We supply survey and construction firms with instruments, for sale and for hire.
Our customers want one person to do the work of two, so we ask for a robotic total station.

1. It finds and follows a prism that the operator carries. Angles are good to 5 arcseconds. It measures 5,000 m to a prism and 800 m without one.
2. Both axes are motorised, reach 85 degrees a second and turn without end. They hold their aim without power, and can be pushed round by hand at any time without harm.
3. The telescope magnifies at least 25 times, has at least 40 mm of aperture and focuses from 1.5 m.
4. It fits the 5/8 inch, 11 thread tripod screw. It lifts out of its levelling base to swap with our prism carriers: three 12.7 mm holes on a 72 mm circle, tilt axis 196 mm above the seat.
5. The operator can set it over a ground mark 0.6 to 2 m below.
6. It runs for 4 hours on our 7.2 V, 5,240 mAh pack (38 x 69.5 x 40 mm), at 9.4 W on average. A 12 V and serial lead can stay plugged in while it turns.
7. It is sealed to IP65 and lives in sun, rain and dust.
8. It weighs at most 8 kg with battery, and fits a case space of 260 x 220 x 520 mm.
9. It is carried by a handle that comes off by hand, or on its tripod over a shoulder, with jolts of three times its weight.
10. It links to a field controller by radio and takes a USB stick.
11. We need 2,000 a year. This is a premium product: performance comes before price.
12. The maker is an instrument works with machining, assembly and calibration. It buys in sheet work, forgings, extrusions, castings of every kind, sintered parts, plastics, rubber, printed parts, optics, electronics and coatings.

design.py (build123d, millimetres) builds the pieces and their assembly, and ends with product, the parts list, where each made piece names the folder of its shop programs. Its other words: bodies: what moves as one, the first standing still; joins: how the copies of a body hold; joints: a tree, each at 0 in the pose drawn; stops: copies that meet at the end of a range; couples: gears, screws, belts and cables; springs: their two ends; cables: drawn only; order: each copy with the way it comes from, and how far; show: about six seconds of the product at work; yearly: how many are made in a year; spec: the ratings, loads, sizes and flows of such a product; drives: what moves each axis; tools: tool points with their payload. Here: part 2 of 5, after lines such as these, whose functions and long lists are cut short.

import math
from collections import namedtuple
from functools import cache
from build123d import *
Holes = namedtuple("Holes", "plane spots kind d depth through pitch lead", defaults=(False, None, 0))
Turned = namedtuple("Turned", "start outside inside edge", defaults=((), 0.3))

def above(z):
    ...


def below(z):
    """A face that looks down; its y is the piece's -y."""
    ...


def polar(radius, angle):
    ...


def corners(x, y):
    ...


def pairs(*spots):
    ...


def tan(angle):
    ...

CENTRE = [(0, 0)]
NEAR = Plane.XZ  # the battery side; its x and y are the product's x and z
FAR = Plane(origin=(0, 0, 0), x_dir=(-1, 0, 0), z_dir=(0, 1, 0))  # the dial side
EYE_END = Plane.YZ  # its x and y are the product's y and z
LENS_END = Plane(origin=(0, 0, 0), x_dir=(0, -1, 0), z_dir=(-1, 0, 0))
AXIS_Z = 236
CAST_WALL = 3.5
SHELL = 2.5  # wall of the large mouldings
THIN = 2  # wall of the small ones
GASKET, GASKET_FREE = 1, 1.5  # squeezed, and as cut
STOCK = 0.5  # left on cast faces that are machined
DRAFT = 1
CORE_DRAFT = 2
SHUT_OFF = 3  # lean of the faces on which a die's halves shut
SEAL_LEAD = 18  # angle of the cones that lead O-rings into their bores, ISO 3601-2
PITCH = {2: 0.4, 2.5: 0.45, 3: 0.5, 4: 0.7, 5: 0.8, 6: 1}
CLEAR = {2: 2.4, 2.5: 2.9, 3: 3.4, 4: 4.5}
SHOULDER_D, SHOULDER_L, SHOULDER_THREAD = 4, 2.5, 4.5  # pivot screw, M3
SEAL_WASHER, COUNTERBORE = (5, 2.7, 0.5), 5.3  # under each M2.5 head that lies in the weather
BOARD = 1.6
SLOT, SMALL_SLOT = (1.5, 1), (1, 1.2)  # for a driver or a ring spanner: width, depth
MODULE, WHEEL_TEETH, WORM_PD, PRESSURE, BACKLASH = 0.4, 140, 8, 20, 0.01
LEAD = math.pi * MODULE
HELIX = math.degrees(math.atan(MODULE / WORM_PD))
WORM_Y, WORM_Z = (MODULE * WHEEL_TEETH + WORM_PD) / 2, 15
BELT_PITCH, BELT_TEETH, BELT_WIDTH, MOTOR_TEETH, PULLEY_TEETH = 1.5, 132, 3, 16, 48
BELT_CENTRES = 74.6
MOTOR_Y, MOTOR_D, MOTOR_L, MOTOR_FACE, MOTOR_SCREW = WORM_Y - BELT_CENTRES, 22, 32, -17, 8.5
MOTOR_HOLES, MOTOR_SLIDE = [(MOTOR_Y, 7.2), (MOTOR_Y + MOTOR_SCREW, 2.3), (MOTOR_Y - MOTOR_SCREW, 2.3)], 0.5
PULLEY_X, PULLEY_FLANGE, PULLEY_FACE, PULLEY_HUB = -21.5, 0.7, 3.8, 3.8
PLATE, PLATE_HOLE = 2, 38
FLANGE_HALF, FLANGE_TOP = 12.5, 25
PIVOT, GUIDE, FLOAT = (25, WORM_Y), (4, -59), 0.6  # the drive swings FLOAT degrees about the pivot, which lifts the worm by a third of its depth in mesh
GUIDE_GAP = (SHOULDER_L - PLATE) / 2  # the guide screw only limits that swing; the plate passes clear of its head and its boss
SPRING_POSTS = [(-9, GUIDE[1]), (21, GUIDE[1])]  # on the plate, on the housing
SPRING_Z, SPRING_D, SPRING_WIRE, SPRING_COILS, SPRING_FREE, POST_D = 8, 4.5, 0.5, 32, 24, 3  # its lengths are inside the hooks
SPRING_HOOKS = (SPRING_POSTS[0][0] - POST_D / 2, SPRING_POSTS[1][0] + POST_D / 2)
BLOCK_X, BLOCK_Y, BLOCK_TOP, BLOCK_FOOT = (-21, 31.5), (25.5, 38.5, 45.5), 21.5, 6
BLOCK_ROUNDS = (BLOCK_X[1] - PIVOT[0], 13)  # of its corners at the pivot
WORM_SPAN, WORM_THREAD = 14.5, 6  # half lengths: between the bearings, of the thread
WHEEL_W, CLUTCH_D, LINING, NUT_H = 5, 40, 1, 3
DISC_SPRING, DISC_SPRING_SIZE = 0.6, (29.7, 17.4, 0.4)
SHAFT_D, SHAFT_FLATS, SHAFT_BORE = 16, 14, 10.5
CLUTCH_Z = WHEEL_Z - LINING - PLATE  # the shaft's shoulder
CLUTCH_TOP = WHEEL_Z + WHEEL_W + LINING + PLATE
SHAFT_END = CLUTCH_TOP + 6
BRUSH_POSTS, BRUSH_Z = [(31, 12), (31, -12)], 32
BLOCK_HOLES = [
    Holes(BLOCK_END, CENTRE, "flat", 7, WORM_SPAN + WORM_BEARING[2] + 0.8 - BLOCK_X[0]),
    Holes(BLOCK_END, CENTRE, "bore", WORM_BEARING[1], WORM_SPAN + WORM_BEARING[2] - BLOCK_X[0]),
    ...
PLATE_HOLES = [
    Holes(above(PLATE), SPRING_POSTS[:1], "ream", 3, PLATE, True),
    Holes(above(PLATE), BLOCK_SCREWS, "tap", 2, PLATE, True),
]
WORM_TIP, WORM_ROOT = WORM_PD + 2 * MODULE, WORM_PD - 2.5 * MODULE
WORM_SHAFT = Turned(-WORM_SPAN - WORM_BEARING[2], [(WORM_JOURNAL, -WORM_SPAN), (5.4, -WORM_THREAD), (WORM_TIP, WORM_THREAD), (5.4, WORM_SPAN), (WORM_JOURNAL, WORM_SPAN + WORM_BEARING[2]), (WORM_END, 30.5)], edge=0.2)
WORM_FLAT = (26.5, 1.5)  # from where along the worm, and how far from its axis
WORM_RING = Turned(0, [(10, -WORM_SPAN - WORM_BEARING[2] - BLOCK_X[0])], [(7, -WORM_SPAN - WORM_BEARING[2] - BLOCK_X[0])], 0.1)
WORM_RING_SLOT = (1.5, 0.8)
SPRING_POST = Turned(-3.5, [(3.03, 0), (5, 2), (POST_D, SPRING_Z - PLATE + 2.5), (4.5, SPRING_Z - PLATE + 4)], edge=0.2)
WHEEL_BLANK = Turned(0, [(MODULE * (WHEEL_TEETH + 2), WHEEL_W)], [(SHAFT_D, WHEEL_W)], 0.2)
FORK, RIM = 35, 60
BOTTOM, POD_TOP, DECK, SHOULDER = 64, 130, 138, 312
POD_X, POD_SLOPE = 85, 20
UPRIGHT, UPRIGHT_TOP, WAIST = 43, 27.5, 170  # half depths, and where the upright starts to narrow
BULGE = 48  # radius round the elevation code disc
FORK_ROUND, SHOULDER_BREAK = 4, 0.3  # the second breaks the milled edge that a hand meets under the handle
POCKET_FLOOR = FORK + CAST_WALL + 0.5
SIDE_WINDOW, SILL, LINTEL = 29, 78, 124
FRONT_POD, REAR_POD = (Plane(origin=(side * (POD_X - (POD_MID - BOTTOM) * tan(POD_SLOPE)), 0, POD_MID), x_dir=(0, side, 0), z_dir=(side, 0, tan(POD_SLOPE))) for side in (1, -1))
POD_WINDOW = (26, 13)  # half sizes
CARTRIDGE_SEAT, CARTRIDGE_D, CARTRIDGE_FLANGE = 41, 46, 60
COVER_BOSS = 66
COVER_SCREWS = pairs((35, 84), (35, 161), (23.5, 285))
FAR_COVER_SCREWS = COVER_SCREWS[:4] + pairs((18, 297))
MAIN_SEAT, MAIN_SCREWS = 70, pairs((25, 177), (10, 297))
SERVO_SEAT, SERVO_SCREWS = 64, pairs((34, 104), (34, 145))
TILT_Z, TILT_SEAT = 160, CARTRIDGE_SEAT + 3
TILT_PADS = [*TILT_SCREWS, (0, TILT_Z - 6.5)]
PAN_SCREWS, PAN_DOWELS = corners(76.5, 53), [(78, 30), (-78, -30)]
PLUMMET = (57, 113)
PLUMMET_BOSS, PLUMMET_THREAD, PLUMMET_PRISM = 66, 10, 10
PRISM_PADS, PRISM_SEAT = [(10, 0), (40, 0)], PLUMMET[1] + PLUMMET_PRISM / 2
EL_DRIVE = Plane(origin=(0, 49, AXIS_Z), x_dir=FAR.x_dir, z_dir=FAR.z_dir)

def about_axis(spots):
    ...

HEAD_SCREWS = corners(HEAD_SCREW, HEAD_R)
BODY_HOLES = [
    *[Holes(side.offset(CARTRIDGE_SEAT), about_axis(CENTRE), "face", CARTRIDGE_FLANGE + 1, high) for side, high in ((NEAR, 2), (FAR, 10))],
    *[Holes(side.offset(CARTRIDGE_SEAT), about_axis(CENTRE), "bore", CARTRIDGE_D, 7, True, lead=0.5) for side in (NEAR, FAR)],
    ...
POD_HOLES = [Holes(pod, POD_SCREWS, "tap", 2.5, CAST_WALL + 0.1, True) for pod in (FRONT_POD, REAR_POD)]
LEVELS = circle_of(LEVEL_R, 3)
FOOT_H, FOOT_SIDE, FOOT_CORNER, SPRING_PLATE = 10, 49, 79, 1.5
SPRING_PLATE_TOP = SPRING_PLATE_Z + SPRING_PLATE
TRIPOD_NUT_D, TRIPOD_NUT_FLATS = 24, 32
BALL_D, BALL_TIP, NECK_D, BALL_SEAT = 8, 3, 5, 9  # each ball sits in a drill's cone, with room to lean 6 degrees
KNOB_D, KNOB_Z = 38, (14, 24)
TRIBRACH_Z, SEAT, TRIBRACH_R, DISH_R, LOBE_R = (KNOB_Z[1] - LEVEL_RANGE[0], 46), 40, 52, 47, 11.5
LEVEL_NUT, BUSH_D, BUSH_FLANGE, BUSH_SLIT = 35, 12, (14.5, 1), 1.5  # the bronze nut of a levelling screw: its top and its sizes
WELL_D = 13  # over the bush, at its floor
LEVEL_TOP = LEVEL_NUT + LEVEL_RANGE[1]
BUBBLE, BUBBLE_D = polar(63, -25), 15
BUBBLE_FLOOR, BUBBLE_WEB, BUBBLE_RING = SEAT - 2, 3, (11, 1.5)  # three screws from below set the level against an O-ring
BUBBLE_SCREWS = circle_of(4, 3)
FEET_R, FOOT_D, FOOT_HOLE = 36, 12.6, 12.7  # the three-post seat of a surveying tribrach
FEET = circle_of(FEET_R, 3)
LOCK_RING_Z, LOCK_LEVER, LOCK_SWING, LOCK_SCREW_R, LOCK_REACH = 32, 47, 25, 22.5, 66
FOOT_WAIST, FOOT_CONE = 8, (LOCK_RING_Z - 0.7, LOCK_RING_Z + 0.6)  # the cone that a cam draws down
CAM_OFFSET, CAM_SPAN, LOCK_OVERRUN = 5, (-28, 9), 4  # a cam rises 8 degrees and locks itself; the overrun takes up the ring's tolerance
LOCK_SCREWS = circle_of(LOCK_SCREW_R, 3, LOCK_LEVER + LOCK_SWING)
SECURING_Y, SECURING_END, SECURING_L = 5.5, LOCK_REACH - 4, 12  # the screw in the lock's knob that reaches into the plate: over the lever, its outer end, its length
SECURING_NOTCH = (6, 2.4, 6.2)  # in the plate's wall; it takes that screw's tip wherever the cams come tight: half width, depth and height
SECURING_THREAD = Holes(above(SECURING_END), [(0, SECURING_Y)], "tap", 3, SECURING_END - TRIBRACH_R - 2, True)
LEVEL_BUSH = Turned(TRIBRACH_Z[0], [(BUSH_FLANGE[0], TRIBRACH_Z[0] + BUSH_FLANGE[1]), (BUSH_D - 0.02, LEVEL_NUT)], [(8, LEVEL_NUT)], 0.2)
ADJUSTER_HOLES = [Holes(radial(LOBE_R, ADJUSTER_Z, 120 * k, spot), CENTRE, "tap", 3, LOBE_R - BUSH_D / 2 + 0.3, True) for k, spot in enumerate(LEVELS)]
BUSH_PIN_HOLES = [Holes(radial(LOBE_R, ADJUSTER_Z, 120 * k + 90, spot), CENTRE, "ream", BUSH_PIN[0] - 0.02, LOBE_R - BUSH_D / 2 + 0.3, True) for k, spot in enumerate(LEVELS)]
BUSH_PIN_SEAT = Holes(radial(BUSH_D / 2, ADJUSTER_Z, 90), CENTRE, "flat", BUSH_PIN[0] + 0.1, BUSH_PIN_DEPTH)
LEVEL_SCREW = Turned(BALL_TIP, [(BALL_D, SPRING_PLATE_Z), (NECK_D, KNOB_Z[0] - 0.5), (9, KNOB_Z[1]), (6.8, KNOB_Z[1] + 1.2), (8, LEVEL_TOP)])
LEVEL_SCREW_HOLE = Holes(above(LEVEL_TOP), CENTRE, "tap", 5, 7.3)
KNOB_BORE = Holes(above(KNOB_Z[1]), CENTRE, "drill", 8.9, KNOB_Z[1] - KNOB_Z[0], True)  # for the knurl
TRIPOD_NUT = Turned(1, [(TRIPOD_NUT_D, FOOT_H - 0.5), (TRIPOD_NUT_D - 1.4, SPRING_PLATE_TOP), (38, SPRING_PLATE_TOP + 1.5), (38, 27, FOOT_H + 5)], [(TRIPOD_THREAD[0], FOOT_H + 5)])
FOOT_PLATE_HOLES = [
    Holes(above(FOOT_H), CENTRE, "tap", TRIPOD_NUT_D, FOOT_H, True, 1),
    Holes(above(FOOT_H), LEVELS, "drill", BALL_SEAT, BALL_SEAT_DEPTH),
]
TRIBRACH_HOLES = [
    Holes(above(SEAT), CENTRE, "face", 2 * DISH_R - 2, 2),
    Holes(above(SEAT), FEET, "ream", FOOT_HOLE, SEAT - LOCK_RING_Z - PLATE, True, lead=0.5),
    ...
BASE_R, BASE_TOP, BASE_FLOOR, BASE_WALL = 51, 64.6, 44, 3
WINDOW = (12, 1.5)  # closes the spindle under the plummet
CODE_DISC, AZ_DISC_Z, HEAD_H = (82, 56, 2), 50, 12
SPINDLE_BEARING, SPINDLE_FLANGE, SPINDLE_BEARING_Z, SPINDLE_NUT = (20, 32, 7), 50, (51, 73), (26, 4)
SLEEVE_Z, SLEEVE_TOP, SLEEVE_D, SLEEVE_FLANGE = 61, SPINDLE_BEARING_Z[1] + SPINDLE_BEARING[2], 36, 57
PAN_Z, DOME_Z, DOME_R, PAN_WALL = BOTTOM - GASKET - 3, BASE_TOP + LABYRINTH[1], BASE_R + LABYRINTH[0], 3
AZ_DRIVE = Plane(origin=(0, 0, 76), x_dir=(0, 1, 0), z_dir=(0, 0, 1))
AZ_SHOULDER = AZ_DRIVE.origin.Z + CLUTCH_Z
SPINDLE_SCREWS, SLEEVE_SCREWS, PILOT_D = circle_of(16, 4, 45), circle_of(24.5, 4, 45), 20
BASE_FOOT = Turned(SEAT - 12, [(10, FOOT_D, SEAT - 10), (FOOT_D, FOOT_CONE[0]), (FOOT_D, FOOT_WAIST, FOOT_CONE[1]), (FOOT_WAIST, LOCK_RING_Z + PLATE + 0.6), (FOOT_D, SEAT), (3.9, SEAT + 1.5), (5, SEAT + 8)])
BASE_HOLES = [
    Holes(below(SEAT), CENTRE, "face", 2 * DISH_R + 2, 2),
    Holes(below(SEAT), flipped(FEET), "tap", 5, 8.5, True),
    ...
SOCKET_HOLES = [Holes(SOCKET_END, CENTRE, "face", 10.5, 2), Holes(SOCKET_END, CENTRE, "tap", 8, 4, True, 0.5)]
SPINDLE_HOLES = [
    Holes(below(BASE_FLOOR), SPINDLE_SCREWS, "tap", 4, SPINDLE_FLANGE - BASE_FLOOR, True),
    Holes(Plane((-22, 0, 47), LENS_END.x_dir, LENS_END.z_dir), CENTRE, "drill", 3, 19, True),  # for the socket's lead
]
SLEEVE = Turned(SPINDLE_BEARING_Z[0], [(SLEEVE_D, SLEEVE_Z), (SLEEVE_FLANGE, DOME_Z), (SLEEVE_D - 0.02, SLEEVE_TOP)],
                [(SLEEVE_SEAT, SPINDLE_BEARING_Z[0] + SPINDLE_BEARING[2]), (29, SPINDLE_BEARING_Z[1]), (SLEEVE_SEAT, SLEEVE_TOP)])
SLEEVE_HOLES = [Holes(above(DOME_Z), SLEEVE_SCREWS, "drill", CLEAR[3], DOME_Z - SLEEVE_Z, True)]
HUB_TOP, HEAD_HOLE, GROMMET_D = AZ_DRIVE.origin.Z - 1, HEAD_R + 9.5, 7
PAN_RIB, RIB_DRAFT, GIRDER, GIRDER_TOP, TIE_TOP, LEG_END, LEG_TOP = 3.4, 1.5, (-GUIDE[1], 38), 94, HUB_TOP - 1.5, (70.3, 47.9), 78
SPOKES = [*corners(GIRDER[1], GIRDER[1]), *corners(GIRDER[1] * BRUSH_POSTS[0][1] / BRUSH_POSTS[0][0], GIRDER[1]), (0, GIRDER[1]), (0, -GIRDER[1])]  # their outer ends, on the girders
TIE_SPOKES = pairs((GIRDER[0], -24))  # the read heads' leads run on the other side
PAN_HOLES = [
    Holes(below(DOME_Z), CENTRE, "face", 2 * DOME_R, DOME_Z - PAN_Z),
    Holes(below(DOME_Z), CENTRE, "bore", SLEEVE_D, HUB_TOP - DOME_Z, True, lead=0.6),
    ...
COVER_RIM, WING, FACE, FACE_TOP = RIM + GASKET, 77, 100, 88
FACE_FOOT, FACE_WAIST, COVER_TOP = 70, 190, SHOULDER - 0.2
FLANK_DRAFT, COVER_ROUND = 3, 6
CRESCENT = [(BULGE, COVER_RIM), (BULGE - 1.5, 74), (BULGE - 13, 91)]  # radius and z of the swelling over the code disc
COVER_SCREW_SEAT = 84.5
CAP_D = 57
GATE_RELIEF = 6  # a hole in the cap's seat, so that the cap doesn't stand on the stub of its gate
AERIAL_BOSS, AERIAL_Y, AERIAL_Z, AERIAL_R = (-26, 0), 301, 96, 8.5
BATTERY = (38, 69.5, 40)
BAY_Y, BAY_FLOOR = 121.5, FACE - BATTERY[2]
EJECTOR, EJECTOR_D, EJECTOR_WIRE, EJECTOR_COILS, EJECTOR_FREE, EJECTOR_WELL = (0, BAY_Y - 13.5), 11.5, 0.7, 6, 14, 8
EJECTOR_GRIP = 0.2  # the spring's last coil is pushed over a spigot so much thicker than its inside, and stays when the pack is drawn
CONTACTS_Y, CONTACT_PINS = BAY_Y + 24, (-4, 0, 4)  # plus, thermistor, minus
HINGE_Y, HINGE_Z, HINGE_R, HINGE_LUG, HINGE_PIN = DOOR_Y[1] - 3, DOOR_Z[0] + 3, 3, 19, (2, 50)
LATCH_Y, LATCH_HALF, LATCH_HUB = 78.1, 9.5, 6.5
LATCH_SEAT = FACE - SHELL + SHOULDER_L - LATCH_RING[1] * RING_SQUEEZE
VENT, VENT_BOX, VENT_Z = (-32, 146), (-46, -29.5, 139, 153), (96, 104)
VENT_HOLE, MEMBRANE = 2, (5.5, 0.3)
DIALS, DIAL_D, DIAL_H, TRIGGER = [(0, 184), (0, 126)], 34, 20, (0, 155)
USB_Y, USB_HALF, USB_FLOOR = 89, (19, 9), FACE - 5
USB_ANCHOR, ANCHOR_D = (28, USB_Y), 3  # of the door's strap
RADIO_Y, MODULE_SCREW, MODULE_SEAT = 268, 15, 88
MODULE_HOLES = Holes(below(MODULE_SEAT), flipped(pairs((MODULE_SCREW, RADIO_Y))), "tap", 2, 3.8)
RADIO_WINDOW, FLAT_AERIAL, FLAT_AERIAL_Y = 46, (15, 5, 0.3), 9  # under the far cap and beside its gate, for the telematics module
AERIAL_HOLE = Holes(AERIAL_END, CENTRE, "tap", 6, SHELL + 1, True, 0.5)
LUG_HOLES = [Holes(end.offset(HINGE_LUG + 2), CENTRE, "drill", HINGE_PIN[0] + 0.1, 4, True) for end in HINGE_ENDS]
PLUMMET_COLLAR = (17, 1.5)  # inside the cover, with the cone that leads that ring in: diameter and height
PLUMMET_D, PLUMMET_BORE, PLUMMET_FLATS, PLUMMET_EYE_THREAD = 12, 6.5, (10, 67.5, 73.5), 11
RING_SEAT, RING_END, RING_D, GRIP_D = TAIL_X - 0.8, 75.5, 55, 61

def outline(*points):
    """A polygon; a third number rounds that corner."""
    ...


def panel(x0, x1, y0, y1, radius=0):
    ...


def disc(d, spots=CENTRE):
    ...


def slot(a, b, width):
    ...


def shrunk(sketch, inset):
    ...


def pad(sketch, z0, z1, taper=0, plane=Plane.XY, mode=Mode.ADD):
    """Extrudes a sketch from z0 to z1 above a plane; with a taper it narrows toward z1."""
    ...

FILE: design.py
def pocket(sketch, z0, z1, taper=0, plane=Plane.XY):
    pad(sketch, z0, z1, taper, plane, Mode.SUBTRACT)


def spin(points, spots=CENTRE, plane=Plane.XY, mode=Mode.ADD):
    """Revolves a profile of (radius, z) about the plane's normal at each spot."""
    with BuildPart() as one:
        revolve(Plane.XZ * outline(*points), Axis.Z)
    add([plane.location * Pos(*spot) * one.part.solid() for spot in spots], mode=mode)


def posts(spots, d, root, tip, taper=DRAFT, plane=Plane.XY, mode=Mode.ADD):
    """Round bosses or core pins, d across at the tip."""
    spin([(0, root), (d / 2 + abs(tip - root) * tan(taper), root), (d / 2, tip), (0, tip)], spots, plane, mode)


def pins(spots, d, root, tip, taper=0, plane=Plane.XY):
    posts(spots, d, root, tip, taper, plane, Mode.SUBTRACT)


def pitch_of(holes):
    return holes.pitch or PITCH[holes.d]


def drilled_depth(holes):
    """How deep the full diameter of the drill goes in a blind hole."""
    return holes.depth + (2 * pitch_of(holes) if holes.kind == "tap" else 1 if holes.kind == "ream" else 0)


def drill_size(holes):
    return round(20 * (holes.d - (pitch_of(holes) if holes.kind == "tap" else 0.2 if holes.kind == "ream" else 0))) / 20


def hole(*sets):
    """Cuts sets of holes. A blind one ends in the drill's point."""
    for h in sets:
        r, core, end = h.d / 2, drill_size(h) / 2, -drilled_depth(h)
        mouth = [(0, 0), (r + h.lead, 0), (r, -h.lead)] if h.lead else [(0, 0), (r, 0)]
        if h.kind == "face":
            profile = [(0, 0), (r, 0), (r, h.depth), (0, h.depth)]
        elif h.kind == "sink":
            profile = [(0, 0), (r, 0), (0, -r)]
        elif h.through or h.kind in ("flat", "bore"):
            profile = mouth + [(r, -h.depth), (0, -h.depth)]
        else:
            profile = mouth + [(r, -h.depth)] + ([(core, -h.depth), (core, end)] if core < r else []) + [(0, end - core / tan(59))]
        spin(profile, h.spots, h.plane, Mode.SUBTRACT)


def contours(piece):
    """The outer and the inner line of a turned piece as (radius, z), both from its start, with the edges broken."""
    def line(steps):
        points, z = [], piece.start
        for *sizes, end in steps:
            points += [p for p in ((sizes[0] / 2, z), (sizes[-1] / 2, end)) if p not in points[-1:]]
            z = end
        return points

    outer = line(piece.outside)
    loop = outer + (line(piece.inside) or [(0, piece.start), (0, outer[-1][1])])[::-1]
    broken = []
    for k, here in enumerate(loop):
        back, on = (Vector(loop[(k + step) % len(loop)]) - Vector(here) for step in (-1, 1))
        size = min(piece.edge, 0.4 * back.length, 0.4 * on.length)
        sharp = here[0] > 0 and back.cross(on).Z < 0 and back.get_angle(on) < 100
        broken.append([tuple(Vector(here) + way.normalized() * size)[:2] for way in (back, on)] if sharp else [here])
    return sum(broken[:len(outer)], []), sum(broken[len(outer):], [])[::-1]


def turn(piece):
    outer, inner = contours(piece)
    spin(outer + inner[::-1])


def driver_slot(end, size=SLOT):
    """Across the end face of a turned piece."""
    width, depth = size
    pocket(panel(-RING_D, RING_D, -width / 2, width / 2), 0, -depth, plane=end)


def flats(across, z0, z1):
    for side in (1, -1):
        pocket(panel(-across, across, side * across / 2, side * across), z0, z1)


def fluted(d, count, flute):
    """The outline of a knob with finger flutes."""
    with BuildSketch() as shape:
        Circle(d / 2)
        with PolarLocations(d / 2 + flute / 4, count):
            Circle(flute / 2, mode=Mode.SUBTRACT)
    return shape.sketch


def plain(sketch, thickness):
    """A flat piece."""
    with BuildPart() as piece:
        pad(sketch, 0, thickness)
    return piece.part


def frame_of(sketch, width):
    with BuildSketch() as shape:
        add(sketch)
        add(shrunk(sketch, width), mode=Mode.SUBTRACT)
    return shape.sketch


def tube(d, bore, z0, z1):
    with BuildPart() as piece:
        spin([(bore / 2, z0), (d / 2, z0), (d / 2, z1), (bore / 2, z1)])
    return piece.part


def edges_at(part, axis, level):
    return part.edges().filter_by(lambda e: all(abs((e @ t).dot(axis.direction) - level) < 1e-3 for t in (0, 0.5, 1)))


def drive_bosses(root, plane):
    """What a casting gives the drive: seats for its pivot pin, its guide screw, its spring post and the brush's posts."""
    posts([PIVOT], 8.5, root, STOCK, CORE_DRAFT, plane)
    posts([GUIDE], 7, root, STOCK - GUIDE_GAP, CORE_DRAFT, plane)
    posts(SPRING_POSTS[1:] + BRUSH_POSTS, 6, root, PLATE, CORE_DRAFT, plane)


def wheel_outline():
    """Involute teeth, with a gap toward the worm."""
    pitch_r = MODULE * WHEEL_TEETH / 2
    base = pitch_r * math.cos(math.radians(PRESSURE))
    involute = lambda r: math.degrees(math.sqrt((r / base) ** 2 - 1) - math.acos(base / r))
    half = lambda r: math.degrees((LEAD / 2 - BACKLASH) / (2 * pitch_r)) + involute(pitch_r) - involute(r)
    root, tip, step = pitch_r - 1.25 * MODULE, pitch_r + MODULE, 360 / WHEEL_TEETH
    flank = [(root, -1), (tip, -1), (tip, 1), (root, 1)]
    return [polar(r, 90 + (k + 0.5) * step + side * half(r)) for k in range(WHEEL_TEETH) for r, side in flank]


@cache
def make_worm_wheel():
    twist = math.degrees(WHEEL_W * tan(HELIX) / (MODULE * WHEEL_TEETH))
    teeth = Face(Wire.make_polygon(wheel_outline()))
    with BuildPart() as wheel:
        loft([Location((0, 0, z), way * twist) * teeth for z, way in ((0, -1), (WHEEL_W, 1))], ruled=True)
        hole(Holes(above(WHEEL_W), CENTRE, "bore", SHAFT_D, WHEEL_W, True, lead=WHEEL_BLANK.edge))
    return wheel.part


def worm_groove():
    """Half the groove's width at a radius."""
    return lambda r: LEAD / 4 + (r - WORM_PD / 2) * tan(PRESSURE)


@cache
def make_worm():
    """One start, right hand; it lies along -x of the drive, with its flat toward the drive's +z."""
    half, root, over = worm_groove(), WORM_ROOT / 2, WORM_TIP / 2 + 0.1
    section = Plane.XZ * outline((root, -half(root)), (over, -half(over)), (over, half(over)), (root, half(root)))
    with BuildPart() as groove:
        sweep(section, Edge.make_helix(LEAD, LEAD, WORM_PD / 2), is_frenet=True)
    turns = math.ceil(WORM_THREAD / LEAD) + 1
    with BuildPart() as worm:
        turn(WORM_SHAFT)
        for k in range(-turns, turns):
            add(Pos(0, 0, (k - 0.25) * LEAD) * groove.part, mode=Mode.SUBTRACT)
        pocket(panel(WORM_FLAT[1], WORM_PD, -WORM_PD, WORM_PD), WORM_FLAT[0], 2 * WORM_FLAT[0])
    return worm.part


def block_window():
    return panel(-WORM_SPAN + 0.5, WORM_SPAN - 0.5, BLOCK_Y[0] - 10, WORM_Y - 2, 3.5)


def make_worm_block():
    """It carries the worm, and swings with plate and motor on two ball bearings that stand 15.5 apart on the pivot pin."""
    (x0, x1), (y0, y1, y2) = BLOCK_X, BLOCK_Y
    with BuildPart() as block:
        pad(outline((x0, y0), (x1, y0, BLOCK_ROUNDS[0]), (x1, y2, BLOCK_ROUNDS[1]), (x0, y2)), PLATE, BLOCK_TOP)
        pocket(panel(x0, x1, y1, y2), BLOCK_FOOT, BLOCK_TOP)
        pocket(block_window(), PLATE, BLOCK_TOP)
        hole(*BLOCK_HOLES)
    return block.part


def make_worm_ring():
    with BuildPart() as ring:
        turn(WORM_RING)
        driver_slot(above(WORM_RING.outside[0][1]), WORM_RING_SLOT)
    return ring.part


def guide_slot():
    """The arc that the guide screw takes in the plate, near enough straight; it runs on past the mesh, so that the spring takes up play and wear."""
    arm = Vector(GUIDE) - Vector(PIVOT)
    return slot(*[tuple(Vector(PIVOT) + arm.rotate(Axis.Z, a))[:2] for a in (-0.8, FLOAT)], SHOULDER_D + 0.1)


def drive_plate_outline():
    """The flat part, which ends at the bend of the motor flange."""
    bend, top, low = MOTOR_FACE + PLATE, MOTOR_Y + FLANGE_HALF, MOTOR_Y - FLANGE_HALF
    with BuildSketch() as shape:
        add(outline((-13.5, GUIDE[1] - 5, 2), (12, GUIDE[1] - 5, 3), (12, low + 2), (25, top, 5), (25, WORM_Y - 13, 5), (PIVOT[0] - 5.5, WORM_Y - 6, 3),
                    (PIVOT[0] - 5.5, BLOCK_Y[2] + 1, 3), (-20, BLOCK_Y[2] + 1, 3), (-25.5, -6, 12), (-13.5, top + 4),
                    (-13.5, top), (bend, top), (bend, low), (-13.5, low)))
        add([disc(PLATE_HOLE), guide_slot()], mode=Mode.SUBTRACT)
    return shape.sketch


def motor_holes(z):
    """Slots, so that the motor slides to tighten the belt; z is the motor's height."""
    with BuildSketch() as shape:
        add([slot((y - MOTOR_SLIDE, z), (y + MOTOR_SLIDE, z), d) for y, d in MOTOR_HOLES])
    return shape.sketch


def make_drive_plate():
    bend = MOTOR_FACE + PLATE
    section = outline((bend + 1, 0), (bend + 1, PLATE), (MOTOR_FACE, PLATE, PLATE), (MOTOR_FACE, FLANGE_TOP), (MOTOR_FACE - PLATE, FLANGE_TOP), (MOTOR_FACE - PLATE, 0, 2 * PLATE))
    with BuildPart() as plate:
        pad(drive_plate_outline(), 0, PLATE)
        pad(section, -MOTOR_Y - FLANGE_HALF, -MOTOR_Y + FLANGE_HALF, plane=NEAR)
        pocket(motor_holes(WORM_Z), MOTOR_FACE - PLATE, MOTOR_FACE, plane=EYE_END)
        hole(*PLATE_HOLES)
    return plate.part


def clutch_disc_outline():
    with BuildSketch() as bore:
        Circle(SHAFT_D / 2 + 0.05)
        Rectangle(2 * SHAFT_D, SHAFT_FLATS + 0.1, mode=Mode.INTERSECT)
    with BuildSketch() as shape:
        Circle(CLUTCH_D / 2)
        add(bore.sketch, mode=Mode.SUBTRACT)
    return shape.sketch


def make_clutch_disc():
    return plain(clutch_disc_outline(), PLATE)


def clutch_flats(shoulder):
    """Two flats on a shaft's end, which drive the clutch discs. The lining works on the inner disc, which is bonded to them; the outer one slides, behind a washer of PTFE."""
    flats(SHAFT_FLATS, shoulder, shoulder + SHAFT_END - CLUTCH_Z)


def clutch_steps(shoulder):
    """The journal of the wheel and the M16 x 1 thread of its nut."""
    return [(SHAFT_D - 0.04, shoulder + CLUTCH_TOP - CLUTCH_Z - 2.5), (SHAFT_D - 1.4, shoulder + CLUTCH_TOP - CLUTCH_Z - 1), (SHAFT_D, shoulder + SHAFT_END - CLUTCH_Z)]


def make_mesh_spring():
    return tube(SPRING_D, SPRING_D - 2 * SPRING_WIRE, 0, SPRING_HOOKS[1] - SPRING_HOOKS[0])


def make_disc_spring():
    d, bore, thickness = DISC_SPRING_SIZE
    with BuildPart() as spring:
        spin([(bore / 2, DISC_SPRING - thickness), (d / 2, 0), (d / 2, thickness), (bore / 2, DISC_SPRING)])
    return spring.part


def make_ring_nut():
    with BuildPart() as nut:
        turn(Turned(0, [(20, NUT_H)], [(SHAFT_D, NUT_H)], 0.2))
        with Locations((0, 0, NUT_H)):
            with PolarLocations(9, 4):
                Box(4, 2, 2.4, mode=Mode.SUBTRACT)
    return nut.part


def make_spindle_nut():
    """Its face bears on the inner ring only."""
    d, high = SPINDLE_NUT
    with BuildPart() as nut:
        turn(Turned(0, [(23.5, 0.6), (d, high)], [(SPINDLE_BEARING[0], high)], 0.2))
        with Locations((0, 0, high)):
            with PolarLocations(d / 2, 4):
                Box(3, 3, 4, mode=Mode.SUBTRACT)
    return nut.part


def make_spring_post():
    return turned(SPRING_POST)


def pitch_radius(teeth):
    return teeth * BELT_PITCH / (2 * math.pi)


def make_pulley(teeth, bore):
    """Flanged, with the hub and its set screw at the far end."""
    r, top = pitch_radius(teeth) - 0.2, 2 * PULLEY_FLANGE + PULLEY_FACE
    grooves = [polar(r - deep, k * 360 / teeth + math.degrees(wide / r)) for k in range(teeth) for deep, wide in ((0, -0.55), (0.6, -0.35), (0.6, 0.35), (0, 0.55))]
    with BuildPart() as pulley:
        pad(outline(*grooves), PULLEY_FLANGE, top - PULLEY_FLANGE)
        for z in (0, top - PULLEY_FLANGE):
            pad(disc(2 * r + 2.6), z, z + PULLEY_FLANGE)
        pad(disc(10), top, top + PULLEY_HUB)
        pocket(disc(bore), 0, top + PULLEY_HUB)
        pocket(disc(2, [(0, top + PULLEY_HUB / 2)]), 0, 5, plane=EYE_END)
    return pulley.part


def make_belt():
    """Round the worm's pulley at the origin and the motor's along y; its teeth are left off"""
    with BuildSketch() as shape:
        for out, mode in ((0.45, Mode.ADD), (-0.2, Mode.SUBTRACT)):
            big, small = pitch_radius(PULLEY_TEETH) + out, pitch_radius(MOTOR_TEETH) + out
            lean = math.degrees(math.asin((big - small) / BELT_CENTRES))
            a, b = Vector(polar(big, lean)), Vector(0, BELT_CENTRES) + Vector(polar(small, lean))
            with BuildLine():
                Line(a, b)
                ThreePointArc(b, (0, BELT_CENTRES + small), (-b.X, b.Y))
                Line((-b.X, b.Y), (-a.X, a.Y))
                ThreePointArc((-a.X, a.Y), (0, -big), a)
            make_face(mode=mode)
    return plain(shape.sketch, BELT_WIDTH)


def make_motor():
    """Coreless servo motor with its encoder; the shaft points along z."""
    with BuildPart() as motor:
        turn(Turned(-MOTOR_L - 9, [(MOTOR_D - 3, -MOTOR_L), (MOTOR_D, 0), (7, 1)], [(0, -MOTOR_L), (13, -3), (2.06, 1)]))
        pocket(disc(2, [(0, MOTOR_SCREW), (0, -MOTOR_SCREW)]), 0, -4)
    return motor.part


def make_motor_rotor():
    end = MOTOR_FACE - PULLEY_X + 2 * PULLEY_FLANGE + PULLEY_FACE + PULLEY_HUB
    with BuildPart() as rotor:
        turn(Turned(-MOTOR_L + 0.1, [(12, -3.1), (2, end)], edge=0.1))
        pocket(panel(0.8, 2, -2, 2), end - PULLEY_HUB, end)
    return rotor.part


def make_slip_ring():
    """Concentric gold rings on a disc, with a spigot for the shaft's bore."""
    with BuildPart() as rings:
        turn(Turned(-4, [(SHAFT_BORE - 0.1, 0), (36, 2.8)], [(7.5, 2.8)], 0.2))
        for k in range(6):
            add(tube(16 + 3.6 * k, 14 + 3.6 * k, 2.5, 3))
    return rings.part


def make_brush():
    """A wedge-shaped board with six wipers, in the drive's own x and y."""
    drop = SHAFT_END + 3 - BRUSH_Z
    with BuildPart() as brush:
        pad(outline((6.5, -4), (27, -15.5), (34, -15.5, 2), (34, 15.5, 2), (27, 15.5), (6.5, 4)), 0, BOARD)
        pocket(disc(CLEAR[2.5], BRUSH_POSTS), 0, BOARD)
        for k in range(6):
            pad(panel(7.2 + 1.8 * k, 7.8 + 1.8 * k, -1.5, 1.5), drop, 0)
        pad(panel(27.5, 32.5, -6, 6), BOARD, 5)  # socket
    return brush.part


@cache
def pod_outline(inset=0):
    top = POD_X - (POD_TOP - BOTTOM) * tan(POD_SLOPE)
    return shrunk(outline((-POD_X, BOTTOM), (POD_X, BOTTOM), (top, POD_TOP), (0, DECK), (-top, POD_TOP)), inset)


@cache
def upright_outline(foot, inset=0, over=0):
    """Straight to the waist, then an arc that narrows to the shoulder and runs on by over."""
    narrowing, rise = UPRIGHT - UPRIGHT_TOP, SHOULDER - WAIST
    radius = (rise**2 + narrowing**2) / (2 * narrowing)
    with BuildSketch() as shape:
        add(panel(-UPRIGHT + inset, UPRIGHT - inset, WAIST, SHOULDER + over - inset))
        for side in (1, -1):
            with Locations(Location((side * (UPRIGHT - radius), WAIST), 90 + 90 * side)):
                Circle(radius - inset, mode=Mode.INTERSECT)
        add(panel(-UPRIGHT + inset, UPRIGHT - inset, foot, WAIST))
    return shape.sketch


def bulged(sketch, inset=0):
    with BuildSketch() as shape:
        add(sketch)
        add(disc(2 * (BULGE - inset), about_axis(CENTRE)))
    return shape.sketch


@cache
def upright_pocket(side):
    """The room in one upright, with the window that leads down into the body."""
    with BuildSketch() as mouth:
        add(upright_outline(LINTEL, CAST_WALL - 0.5))
        add(panel(-SIDE_WINDOW, SIDE_WINDOW, SILL, WAIST, 4))
        add(panel(-7, 7, SHOULDER - 7, SHOULDER + 3, 2), mode=Mode.SUBTRACT)  # pad for the handle's stud
        if side is NEAR:
            add(disc(2 * (BULGE - CAST_WALL + 0.5), about_axis(CENTRE)))
    with BuildPart() as room:
        pad(mouth.sketch, RIM, POCKET_FLOOR, 1.5, side)
    return room.part


@cache
def body_room():
    """The room under the deck, open at the bottom."""
    with BuildPart() as room:
        pad(pod_outline(CAST_WALL), -RIM, RIM, plane=NEAR)
        sole = room.faces().sort_by(Axis.Z)[0].bounding_box()
        reach = sole.max.X + CAST_WALL * tan(POD_SLOPE)
        pad(outline((-reach, BOTTOM), (reach, BOTTOM), (sole.max.X, sole.min.Z), (-sole.max.X, sole.min.Z)), -RIM, RIM, plane=NEAR)
        pad(panel(-2 * POD_X, 2 * POD_X, -RIM + CAST_WALL - 0.5, RIM - CAST_WALL + 0.5), BOTTOM, DECK, DRAFT, mode=Mode.INTERSECT)
    return room.part


@cache
def pod_window(pod):
    with BuildPart() as window:
        x, z = pod.origin.X, pod.origin.Z
        end = EYE_END if x > 0 else LENS_END
        pad(panel(-POD_WINDOW[0], POD_WINDOW[0], z - POD_WINDOW[1], z + POD_WINDOW[1], 5), abs(x) + 6, abs(x) - 10, CORE_DRAFT, end)
    return window.part


@cache
def seat_core(side):
    """The cast hole that is bored for a bearing cartridge."""
    with BuildPart() as core:
        posts(about_axis(CENTRE), CARTRIDGE_D - 2 * STOCK - 0.5, CARTRIDGE_SEAT + 1, FORK - 1, CORE_DRAFT, side)
    return core.part


def pan_screw_cores():
    with BuildPart() as cores:
        posts(PAN_SCREWS, 2.5, BOTTOM, BOTTOM + 10)
    return cores.part


@cache
def body_casting():
    with BuildPart() as fork:
        for side in (NEAR, FAR):
            shape = upright_outline(POD_TOP - 10, over=3)
            with BuildPart() as upright:
                pad(bulged(shape) if side is NEAR else shape, FORK, RIM, plane=side)
                for end in (EYE_END, LENS_END):
                    pocket(panel(-FORK, FORK, 0, 2 * SHOULDER), 0, 2 * BULGE, -DRAFT, end)
                cheeks = upright.faces().filter_by(lambda f: f.normal_at().dot(side.z_dir) < -0.99)
                fillet(cheeks.edges().filter_by(lambda e: abs(e.center().X) > UPRIGHT_TOP - 1), FORK_ROUND)
        roof = SHOULDER + STOCK + 1
        pad(outline((-POD_X, 0), (POD_X, 0), (POD_X, roof - POD_X * tan(1.5)), (0, roof), (-POD_X, roof - POD_X * tan(1.5))), -RIM, RIM, plane=NEAR, mode=Mode.INTERSECT)
    with BuildPart() as body:
        pad(pod_outline(), -RIM, RIM, plane=NEAR)
        fillet(edges_at(body, Axis.Z, POD_TOP).filter_by(Axis.Y), 3)
        add(fork.part)
        add([body_room(), upright_pocket(NEAR), upright_pocket(FAR), pod_window(FRONT_POD), pod_window(REAR_POD)], mode=Mode.SUBTRACT)
        floor = POCKET_FLOOR - 1
        for side, screws, board, seat in ((NEAR, COVER_SCREWS, MAIN_SCREWS, MAIN_SEAT), (FAR, FAR_COVER_SCREWS, SERVO_SCREWS, SERVO_SEAT)):
            posts(about_axis(CENTRE), CARTRIDGE_FLANGE, floor, CARTRIDGE_SEAT + STOCK, 5, side)
            add(seat_core(side), mode=Mode.SUBTRACT)
            for spots, tip in ((screws, COVER_BOSS), (board, seat)):
                for x, z in spots:
                    posts([(x, z)], 5.5, floor if z > DECK else RIM - 1, tip, DRAFT if z > DECK else CORE_DRAFT, side)
        posts(about_axis(HEAD_SCREWS), 6, floor, CARTRIDGE_SEAT, 5, NEAR)
        posts([PLUMMET], PLUMMET_THREAD + 3.6, RIM - 1, PLUMMET_BOSS, CORE_DRAFT, NEAR)
        posts(TILT_PADS, 6, floor, TILT_SEAT + STOCK, CORE_DRAFT, FAR)
        drive_bosses(floor - EL_DRIVE.origin.Y, EL_DRIVE)
        with BuildPart():  # webs that tie the brush's bosses to the wall
            for x, z in about_axis(BRUSH_POSTS):
                pad(panel(x, UPRIGHT, z - 2, z + 2), floor, EL_DRIVE.origin.Y + 1, CORE_DRAFT, FAR)
            add(upright_pocket(FAR), mode=Mode.INTERSECT)
        with BuildPart():  # for the floor pan's screws and dowels, and a rib with two pads that carry the plummet prism
            for x, y in PAN_SCREWS:
                pad(Pos(x + math.copysign(5, x), y + math.copysign(5, y)) * panel(-8.5, 8.5, -8.5, 8.5, 3.5), BOTTOM, POD_TOP, -DRAFT)
            for x, y in PAN_DOWELS:
                pad(slot((x, y), (math.copysign(POD_X, x), y), 5.5), BOTTOM, POD_TOP, -DRAFT)
            pad(panel(PRISM_PADS[0][0], PRISM_PADS[1][0], -1.5, 1.5), PRISM_SEAT + 2, DECK, -CORE_DRAFT)
            posts(PRISM_PADS, 7, DECK, PRISM_SEAT - STOCK, CORE_DRAFT)
            add(body_room(), mode=Mode.INTERSECT)
        add(pan_screw_cores(), mode=Mode.SUBTRACT)
    return body.part


@cache
def make_body():
    with BuildPart() as body:
        add(body_casting())
        pocket(panel(-POD_X, POD_X, -RIM, RIM), SHOULDER, SHOULDER + 5)
        chamfer(edges_at(body, Axis.Z, SHOULDER).filter_by(lambda e: abs(e.center().Y) < RIM - 1), SHOULDER_BREAK)
        hole(*BODY_HOLES, *POD_HOLES)
    return body.part


def triangle(inset=0):
    """The foot plate's outline: a triangle with its corners cut off."""
    side, corner = FOOT_SIDE - inset, FOOT_CORNER - inset
    half = (side - corner / 2) / math.sin(math.radians(60))
    return outline(*[(*tuple(Vector(corner, y).rotate(Axis.Z, a))[:2], 9 - inset) for a in (0, 120, 240) for y in (-half, half)])


def foot_plate_casting():
    with BuildPart() as plate:
        pad(triangle(), FOOT_H, 0, CORE_DRAFT)
        pocket(triangle(4), FOOT_H, 5, 3)
        posts(CENTRE, TRIPOD_NUT_D + 6, 3, FOOT_H, 3)
        posts(LEVELS, BALL_SEAT + 5, 3, FOOT_H, 3)
        with BuildPart():
            for x, y in LEVELS:
                pad(slot((x / 5, y / 5), (0.92 * x, 0.92 * y), 4), 3, FOOT_H - 1, 3)
        pins(CENTRE, TRIPOD_NUT_D - 3, FOOT_H, 0, 3)
        pins(LEVELS, BALL_D - 2, FOOT_H, BALL_TIP + 2, 4)
    return plate.part


def make_foot_plate():
    with BuildPart() as plate:
        add(foot_plate_casting())
        hole(*FOOT_PLATE_HOLES)
    return plate.part


def spring_plate_outline():
    with BuildSketch() as shape:
        add(triangle(2))
        add([disc(TRIPOD_NUT_D + 0.4), *[slot((x, y), (2 * x, 2 * y), NECK_D + 0.3) for x, y in LEVELS]], mode=Mode.SUBTRACT)
    return shape.sketch


def make_spring_plate():
    return plain(spring_plate_outline(), SPRING_PLATE)


def make_tripod_nut():
    with BuildPart() as nut:
        turn(TRIPOD_NUT)
        flats(TRIPOD_NUT_FLATS, SPRING_PLATE_TOP, FOOT_H + 5)
    return nut.part


def level_screw_contour():
    """The outer line, with a ball's radius at the tip."""
    r = LEVEL_SCREW.outside[0][0] / 2
    return [(0, BALL_TIP), (r, BALL_TIP + r)], contours(LEVEL_SCREW)[0][2:]

def make_levelling_screw():
    (tip, equator), rest = level_screw_contour()
    with BuildPart() as screw:
        with BuildSketch(Plane.XZ):
            with BuildLine():
                TangentArc(tip, equator, tangent=(1, 0))
                Polyline(equator, *rest, (0, LEVEL_TOP), tip)
            make_face()
        revolve(axis=Axis.Z)
        hole(LEVEL_SCREW_HOLE)
    return screw.part


def make_levelling_bush():
    with BuildPart() as bush:
        turn(LEVEL_BUSH)
        pocket(panel(-BUSH_SLIT / 2, BUSH_SLIT / 2, -BUSH_D, 0), LEVEL_BUSH.start, LEVEL_NUT)
        hole(BUSH_PIN_SEAT)
    return bush.part


def make_well_cap():
    """It keeps rain and grit from the thread, and is hollow for the stop screw's head."""
    top = TRIBRACH_Z[1]
    return turned(Turned(top - 3.5, [(WELL_D + 1, WELL_D + 1.4, top), (WELL_D + 3, top + 3.2)], [(11.5, top + 2.2), (0, top + 3.2)]))


def knob_moulding():
    low, top = KNOB_Z
    with BuildPart() as knob:
        pad(fluted(KNOB_D, 30, 2.4), low, top - 2, DRAFT)
        spin([(0, top - 2), (KNOB_D / 2 - 1.5, top - 2), (KNOB_D / 2 - 6, top), (0, top)])
        spin([(7, low), (KNOB_D / 2 - 3.2, low), (KNOB_D / 2 - 3.4, top - 4), (KNOB_D / 2 - 6.5, top - SHELL), (7.2, top - SHELL)], mode=Mode.SUBTRACT)
        pins(CENTRE, 8.2, low, top, DRAFT)
    return knob.part


def make_levelling_knob():
    with BuildPart() as knob:
        add(knob_moulding())
        hole(KNOB_BORE)
    return knob.part


def tribrach_outline():
    with BuildSketch() as shape:
        Circle(TRIBRACH_R)
        add([slot((x / 2, y / 2), (x, y), 2 * LOBE_R) for x, y in LEVELS + [BUBBLE]])
        add([slot(LEVELS[0], BUBBLE, 2 * LOBE_R), outline((0, 0), LEVELS[0], BUBBLE)])
    with BuildSketch() as rounded:
        add(shape.sketch)
        fillet(rounded.vertices().filter_by(lambda v: abs(Vector(v).length - TRIBRACH_R) < 0.01 and abs(v.Y) > 1), 10)
    return rounded.sketch


@cache
def lever_room():
    """Where the lock's lever passes the plate's wall, and over it the notch for the securing screw."""
    first, last, ceiling = LOCK_LEVER - LOCK_OVERRUN - 7, LOCK_LEVER + LOCK_SWING + 7, LOCK_RING_Z + PLATE + 0.6
    half, depth, height = SECURING_NOTCH
    with BuildPart() as room:
        pad(outline(polar(40, first - 2), polar(70, first + 1), polar(70, last - 1), polar(40, last + 2)), TRIBRACH_Z[0], ceiling, 3)
        pad(Rot(0, 0, LOCK_LEVER) * panel(TRIBRACH_R - depth, SECURING_END, -half, half, 0.5), ceiling, ceiling + height, SHUT_OFF)
    return room.part


@cache
def lobe_core():
    """Hollows the roots of the lobes, and the wide lobe between the first levelling screw and the level"""
    low, top, r, inner = TRIBRACH_Z[0], TRIBRACH_Z[1] - CAST_WALL, TRIBRACH_R - 0.8, DISH_R - 3
    with BuildPart() as room:
        for a in (8.5, 111.5, 128.5, 231.5, 248.5):
            pad(disc(5.4, [polar(r, a)]), low, top, CORE_DRAFT)
            pad(Rot(0, 0, a) * panel(inner, r, -2.4, 2.4), low, SEAT - CAST_WALL - 0.5, CORE_DRAFT)
        for start, end in ((polar(r, -12), polar(64, -12)), (polar(r, -9), polar(r, -33))):
            pad(slot(start, end, 5.4), low, top, CORE_DRAFT)
        pad(outline(polar(inner, -6.5), polar(inner, -35.5), polar(r, -35.5), polar(r, -6.5)), low, SEAT - CAST_WALL - 0.5, CORE_DRAFT)
    return room.part


@cache
def tribrach_casting():
    low, top = TRIBRACH_Z
    ring = LOCK_RING_Z + PLATE
    with BuildPart() as plate:
        pad(tribrach_outline(), low, top, 1.5)
        fillet(edges_at(plate, Axis.Z, top), 1.5)
        pins(CENTRE, 2 * DISH_R - 2, top, SEAT + STOCK, 8)
        pins(CENTRE, 2 * DISH_R + 1, low, SEAT - CAST_WALL, 3)
        posts(FEET, FOOT_HOLE + 5, SEAT - 1, ring, 3)
        posts(LOCK_SCREWS, 9, SEAT - 1, ring, 3)
        pins(CENTRE, 26, top, low, 3)
        pins(FEET, FOOT_HOLE - 3, top, low, 3)
        pins(LEVELS, WELL_D, top, LEVEL_NUT, 3)
        pins(LEVELS, BUSH_D - 2, low, LEVEL_NUT, 3)
        pins(LEVELS, BUSH_FLANGE[0] + 0.4, low, low + BUSH_FLANGE[1], 3)
        pins([BUBBLE], BUBBLE_D, top, BUBBLE_FLOOR, 1.5)
        pins([BUBBLE], BUBBLE_D, low, BUBBLE_FLOOR - BUBBLE_WEB, 3)
        add([lever_room(), lobe_core()], mode=Mode.SUBTRACT)
    return plate.part


def make_tribrach_plate():
    with BuildPart() as plate:
        add(tribrach_casting())
        hole(*TRIBRACH_HOLES, *ADJUSTER_HOLES, *BUSH_PIN_HOLES)
    return plate.part


def lock_ring_outline():
    """Three cams whose lower edges wedge on the cones of the feet, and a lever."""
    cone = (FOOT_D - (FOOT_D - FOOT_WAIST) * (LOCK_RING_Z - FOOT_CONE[0]) / (FOOT_CONE[1] - FOOT_CONE[0])) / 2
    with BuildSketch() as cam:
        add(disc(2 * (math.hypot(FEET_R, CAM_OFFSET) - cone), [(0, CAM_OFFSET)]))
        add(outline((0, 0), *[polar(TRIBRACH_R, a) for a in CAM_SPAN]), mode=Mode.INTERSECT)
        fillet(cam.vertices().sort_by(Axis.Y)[-1], 1)
    with BuildSketch() as shape:
        Circle(FEET_R - FOOT_HOLE / 2 - 0.8)
        add([Rot(0, 0, a) * cam.sketch for a in (0, 120, 240)])
        add(Rot(0, 0, LOCK_LEVER) * outline((20, -8), (TRIBRACH_R, -4), (LOCK_REACH, -4, 1), (LOCK_REACH, 4, 1), (TRIBRACH_R, 4), (20, 8)))
        add(disc(32), mode=Mode.SUBTRACT)
        for a in (0, 120, 240):
            SlotArc(Edge.make_circle(LOCK_SCREW_R, start_angle=LOCK_LEVER + a, end_angle=LOCK_LEVER + LOCK_SWING + LOCK_OVERRUN + a), SHOULDER_D + 0.1, mode=Mode.SUBTRACT)
    return shape.sketch


def make_lock_ring():
    return plain(lock_ring_outline(), PLATE)


def lock_knob_moulding():
    """z runs outward along the lever."""
    with BuildPart() as knob:
        pad(panel(-7.5, 7.5, -4, 4, 2.5), TRIBRACH_R + 2, LOCK_REACH + 4, 3)
        fillet(edges_at(knob, Axis.Z, LOCK_REACH + 4), 1.5)
        posts(SECURING_THREAD.spots, 6.5, TRIBRACH_R + 2, SECURING_END)
        pins(SECURING_THREAD.spots, 2.3, SECURING_END, TRIBRACH_R + 2, 0.5)
        pocket(panel(-4.05, 4.05, -PLATE / 2 - 0.1, PLATE / 2 + 0.1), TRIBRACH_R + 2, LOCK_REACH, 0.5)
    return knob.part


def make_lock_knob():
    with BuildPart() as knob:
        add(lock_knob_moulding())
        hole(SECURING_THREAD)
    return knob.part


def make_bubble():
    with BuildPart() as vial:
        turn(Turned(0, [(BUBBLE_D - 0.5, 7), (BUBBLE_D - 3, BUBBLE_D - 7, 8)]))
        pocket(disc(2, BUBBLE_SCREWS), 0, 4.5)
    return vial.part


@cache
def base_casting():
    r, low, rib = BASE_R, SEAT - STOCK, CODE_DISC[1] / 2
    with BuildPart() as base:
        spin([(PILOT_D / 2 - 1.2, low), (DISH_R - 2, low), (DISH_R - 1.6, 47), (r - 0.4, 49.5), (r, BASE_TOP), (r - BASE_WALL, BASE_TOP), (r - BASE_WALL - 0.6, 51), (DISH_R - 4.6, 48.5),
              (DISH_R - 5, BASE_FLOOR - 0.5, 1), (rib + 3.4, BASE_FLOOR - 0.5, 1), (rib + 3, AZ_DISC_Z + STOCK), (rib + 0.4, AZ_DISC_Z + STOCK), (rib, BASE_FLOOR - 0.5, 1), (24.5, BASE_FLOOR - 0.5),
              (23.5, BASE_FLOOR + STOCK), (PILOT_D / 2 - 0.9, BASE_FLOOR + STOCK)])
        for x, y in FEET:
            pad(slot((x, y), (1.06 * x, 1.06 * y), 11.5), BASE_FLOOR - 1, SEAT + 8.5, 3)
        pocket(panel(-rib - 4, -rib + 1, -3, 3), AZ_DISC_Z + STOCK, BASE_FLOOR + 0.5, 3)  # for the socket's lead
    return base.part


def make_base():
    with BuildPart() as base:
        add(base_casting())
        hole(*BASE_HOLES, *SOCKET_HOLES)
    return base.part


def make_base_foot():
    with BuildPart() as foot:
        turn(BASE_FOOT)
        driver_slot(below(BASE_FOOT.start))
    return foot.part


def spindle_steps():
    foot, bore = SEAT + 1, SPINDLE_BEARING[0]
    outside = [(PILOT_D - 0.02, BASE_FLOOR), (44, SPINDLE_FLANGE), (23.5, SPINDLE_BEARING_Z[0]), (bore + 0.006, SLEEVE_TOP - 1), (bore - 1.4, SLEEVE_TOP + 0.5), (bore, AZ_SHOULDER), *clutch_steps(AZ_SHOULDER)]
    return Turned(foot, outside, [(WINDOW[0] + 0.1, foot + WINDOW[1]), (SHAFT_BORE, AZ_DRIVE.origin.Z + SHAFT_END)])


def make_spindle():
    with BuildPart() as spindle:
        turn(spindle_steps())
        clutch_flats(AZ_SHOULDER)
        hole(*SPINDLE_HOLES)
    return spindle.part


def make_sleeve():
    with BuildPart() as sleeve:
        turn(SLEEVE)
        hole(*SLEEVE_HOLES)
    return sleeve.part


def make_grommet():
    """Slit along its side, so that it goes onto a lead whose plug has passed the hole; the slit is left off"""
    return turned(Turned(-PAN_WALL, [(GROMMET_D + 0.2, 0), (GROMMET_D + 2, 1)], [(3, 1)], 0.3))


def pan_outline(inset=0):
    return panel(-POD_X + 0.5 + inset, POD_X - 0.5 - inset, -RIM + inset, RIM - inset, 2 if not inset else 1)


def pan_ribs():
    (x, y), root = GIRDER, PAN_Z + 1
    with BuildPart() as ribs:
        for a, b in (((x, y), (-x, y)), ((x, -y), (-x, -y)), *zip(corners(x, y), corners(*LEG_END))):
            pad(slot(a, b, PAN_RIB), GIRDER_TOP, root, -RIB_DRAFT)
        reach = LEG_END[0] + PAN_RIB
        pad(outline((-reach, root), (reach, root), (reach, LEG_TOP), (y, GIRDER_TOP), (-y, GIRDER_TOP), (-reach, LEG_TOP)), -RIM, RIM, plane=NEAR, mode=Mode.INTERSECT)
        for end in SPOKES:
            pad(slot((0, 0), end, PAN_RIB), HUB_TOP, root, -2 * RIB_DRAFT)
        for a, b in (((x, y), (x, -y)), ((-x, y), (-x, -y)), *[((0, 0), end) for end in TIE_SPOKES]):
            pad(slot(a, b, PAN_RIB), TIE_TOP, root, -2 * RIB_DRAFT)
    return ribs.part


@cache
def pan_casting():
    top, roof = BOTTOM - GASKET, DOME_Z + PAN_WALL
    with BuildPart() as pan:
        pad(pan_outline(), top, PAN_Z, 3)
        posts(CENTRE, 2 * (DOME_R + PAN_WALL), top, roof, 4)
        add(pan_ribs())
        pins(CENTRE, 2 * DOME_R - 1.2, PAN_Z, DOME_Z - STOCK, 3)
        posts(CENTRE, SLEEVE_D + 7, roof, HUB_TOP, 3)
        for spot in SLEEVE_SCREWS:
            pad(slot((0, 0), spot, 6.5), HUB_TOP, roof, -3)
        posts(PAN_SCREWS, 7.6, top, BOTTOM + STOCK, 5)
        posts(PAN_DOWELS, 5.4, top, BOTTOM - 0.3, 5)
        with BuildPart():
            drive_bosses(top - AZ_DRIVE.origin.Z, AZ_DRIVE)
            pins(CENTRE, 2 * DOME_R + 2, PAN_Z, roof - 1, 3)
        pins(CENTRE, SLEEVE_D - 2.4, DOME_Z - 1, HUB_TOP, 3)
    return pan.part


def make_floor_pan():
    with BuildPart() as pan:
        add(pan_casting())
        hole(*PAN_HOLES)
    return pan.part


def pan_gasket_outline():
    with BuildSketch() as shape:
        add(pan_outline(0.2))
        add(panel(-POD_X + 3.6, POD_X - 3.6, -RIM + 3, RIM - 3), mode=Mode.SUBTRACT)
    return shape.sketch


def make_pan_gasket():
    return plain(pan_gasket_outline(), GASKET_FREE)


def face_radius():
    return ((COVER_TOP - FACE_WAIST) ** 2 + (FACE - FACE_TOP) ** 2) / (2 * (FACE - FACE_TOP))


def cap_seat():
    """The plane of the round cap's recess, parallel to the cover's curved face at the cap's middle."""
    lean = math.asin((AXIS_Z - FACE_WAIST) / face_radius())
    return Plane((0, AXIS_Z, FACE - face_radius() * (1 - math.cos(lean))), (1, 0, 0), (0, math.sin(lean), math.cos(lean))).offset(-1)


def battery_outline(grow=0):
    """One corner is rounded more, so that the pack goes in one way only"""
    return outline(*[(x, BAY_Y + y, (9 if x > 0 > y else 2) + grow) for x, y in corners(BATTERY[0] / 2 + grow, BATTERY[1] / 2 + grow)])


def bay_outline(grow=0):
    return battery_outline(0.9 + grow)


def contact_window(grow=0):
    return panel(-8 - grow, 8 + grow, CONTACTS_Y - 4 - grow, CONTACTS_Y + 4 + grow, 1 + grow)


def usb_outline(grow=0):
    return panel(-USB_HALF[0] - grow, USB_HALF[0] + grow, USB_Y - USB_HALF[1] - grow, USB_Y + USB_HALF[1] + grow, 3 + grow)


@cache
def cover_form(near, inset=0):
    """A side cover as a solid; with an inset, the room in it."""
    radius = face_radius()
    with BuildSketch() as side_view:
        add(panel(FACE_WAIST, COVER_TOP + 5, COVER_RIM, FACE))
        with Locations((FACE_WAIST, FACE - radius)):
            Circle(radius - inset, mode=Mode.INTERSECT)
        add(panel(BOTTOM, FACE_WAIST, COVER_RIM, FACE - inset))
        add(outline((BOTTOM + 0.6 + inset, COVER_RIM), (COVER_TOP - inset, COVER_RIM), (COVER_TOP - inset - 0.7, FACE + 1), (FACE_FOOT + inset, FACE + 1)), mode=Mode.INTERSECT)
    with BuildPart() as spine:
        pad(upright_outline(BOTTOM - 5, inset, 8), COVER_RIM, FACE + 1, FLANK_DRAFT)
        pad(side_view.sketch, -POD_X, POD_X, plane=EYE_END, mode=Mode.INTERSECT)
        fillet(spine.edges().filter_by(lambda e: abs(e.center().X) > 20 and min(v.Z for v in e.vertices()) > WING), COVER_ROUND - inset)
    with BuildPart() as wing:
        pad(pod_outline(inset), COVER_RIM, WING - inset, 1.5)
        fillet(wing.edges().filter_by(lambda e: abs(e.center().Y - POD_TOP) < 3 and e.bounding_box().size.Z > 5), 3.2 - inset)
        fillet(edges_at(wing, Axis.Z, WING - inset).filter_by(lambda e: e.center().Y > BOTTOM + 10), 3 - inset)
    with BuildPart() as form:
        add([spine.part, wing.part])
        if near:
            spin([(0, COVER_RIM), *[(r - inset, z - inset / 2 * (z > COVER_RIM)) for r, z in CRESCENT], (0, CRESCENT[-1][1] - inset / 2)], plane=Plane((0, AXIS_Z, 0), (0, 1, 0)))
            r, root = AERIAL_R - inset, FACE_TOP - 4
            with BuildPart() as boss:
                pad(panel(AERIAL_BOSS[0] + inset, AERIAL_BOSS[1] - inset, AERIAL_Y - r, AERIAL_Y + r), root, AERIAL_Z + r - 0.5, 1.5)
                fillet(boss.edges().filter_by(Axis.X).group_by(Axis.Z)[-1], r - 1)
        else:
            pocket(usb_outline(inset), FACE, USB_FLOOR - inset, CORE_DRAFT)
    return form.part


def cap_window(d):
    """A hole through the round cap's seat, as a solid."""
    with BuildPart() as window:
        posts(about_axis(CENTRE), d, FACE + 1, FACE - 8, CORE_DRAFT)
    return window.part


def side_cover(near, screws):
    with BuildPart() as bosses:
        posts(screws, 7.1, FACE, COVER_BOSS, 0.75)
        for x, y in screws:
            pad(slot((x, y), (x + math.copysign(5, x), y), 4.5), COVER_BOSS + 1, FACE, -0.75)
        posts(pairs((MODULE_SCREW, RADIO_Y)), 4.6, FACE, MODULE_SEAT)
        add(cover_form(near, SHELL / 2), mode=Mode.INTERSECT)
    with BuildPart() as cover:
        add(cover_form(near))
        add(cover_form(near, SHELL), mode=Mode.SUBTRACT)
        add(bosses.part)
        pins(screws, COUNTERBORE, FACE + 5, COVER_SCREW_SEAT, 0.6)
        pins(screws, CLEAR[2.5], COVER_BOSS, COVER_SCREW_SEAT, 0.6)
        pins(CENTRE, CAP_D + 0.2, 3, 0, 8, cap_seat())
    return cover.part


@cache
def battery_cover_moulding():
    with BuildPart() as cover:
        add(side_cover(True, COVER_SCREWS))
        pad(bay_outline(THIN), FACE, BAY_FLOOR - THIN, 0.75)
        posts([EJECTOR], EJECTOR_D + 1 + 2 * THIN, BAY_FLOOR, BAY_FLOOR - EJECTOR_WELL - THIN)
        pocket(bay_outline(), FACE, BAY_FLOOR, 0.75)
        pins([EJECTOR], EJECTOR_D + 1, BAY_FLOOR, BAY_FLOOR - EJECTOR_WELL, DRAFT)
        posts([EJECTOR], EJECTOR_D - 2 * EJECTOR_WIRE + EJECTOR_GRIP, BAY_FLOOR - EJECTOR_WELL, BAY_FLOOR - EJECTOR_WELL + 2)  # grips the spring's last coil
        for x in (HINGE_LUG, -HINGE_LUG):
            lug = outline((HINGE_Y - 2.7, FACE - 1), (HINGE_Y + 2.7, FACE - 1), (HINGE_Y + 2.5, HINGE_Z + 2.5, 2.4), (HINGE_Y - 2.5, HINGE_Z + 2.5, 2.4))
            with BuildPart():
                pad(lug, x - 2, x + 2, plane=EYE_END)
                pad(panel(x - 1.6, x + 1.6, WAIST - 20, WAIST), FACE - 1, FACE + 8, DRAFT, mode=Mode.INTERSECT)
        pins([(0, LATCH_Y)], LATCH_HUB + 0.6, FACE, LATCH_SEAT)
        pins([(0, LATCH_Y)], SHOULDER_D + 0.1, FACE, FACE - SHELL)
        pins([VENT], VENT_HOLE, FACE, FACE - SHELL)
        mouth = WING - SHELL - PLUMMET_COLLAR[1]
        posts([PLUMMET], PLUMMET_COLLAR[0], WING - SHELL / 2, mouth, CORE_DRAFT)
        pins([PLUMMET], PLUMMET_D + 0.5, WING + 1, WING - SHELL)
        pins([PLUMMET], PLUMMET_D + 0.5, mouth, WING - SHELL, SEAL_LEAD)
        add(cap_window(GATE_RELIEF), mode=Mode.SUBTRACT)
        pocket(contact_window(), BAY_FLOOR - THIN, BAY_FLOOR, -CORE_DRAFT)
    return cover.part


@cache
def make_battery_cover():
    with BuildPart() as cover:
        add(battery_cover_moulding())
        hole(AERIAL_HOLE, MODULE_HOLES, *LUG_HOLES)
    return cover.part


@cache
def dial_cover_moulding():
    """The far side"""
    with BuildPart() as cover:
        add(side_cover(False, FAR_COVER_SCREWS))
        pins(DIALS, 7.2, FACE + 1, FACE - SHELL)
        pins([TRIGGER], 12.1, FACE + 1, FACE - SHELL)
        pocket(usb_outline(-2.5), USB_FLOOR - SHELL, USB_FLOOR, -CORE_DRAFT)
        pins([USB_ANCHOR], ANCHOR_D, FACE + 1, FACE - SHELL)
        add(cap_window(RADIO_WINDOW), mode=Mode.SUBTRACT)
    return cover.part


@cache
def make_dial_cover():
    with BuildPart() as cover:
        add(dial_cover_moulding())
        hole(MODULE_HOLES)
    return cover.part


def make_eject_spring():
    return tube(EJECTOR_D, EJECTOR_D - 2 * EJECTOR_WIRE, 0, EJECTOR_WELL)
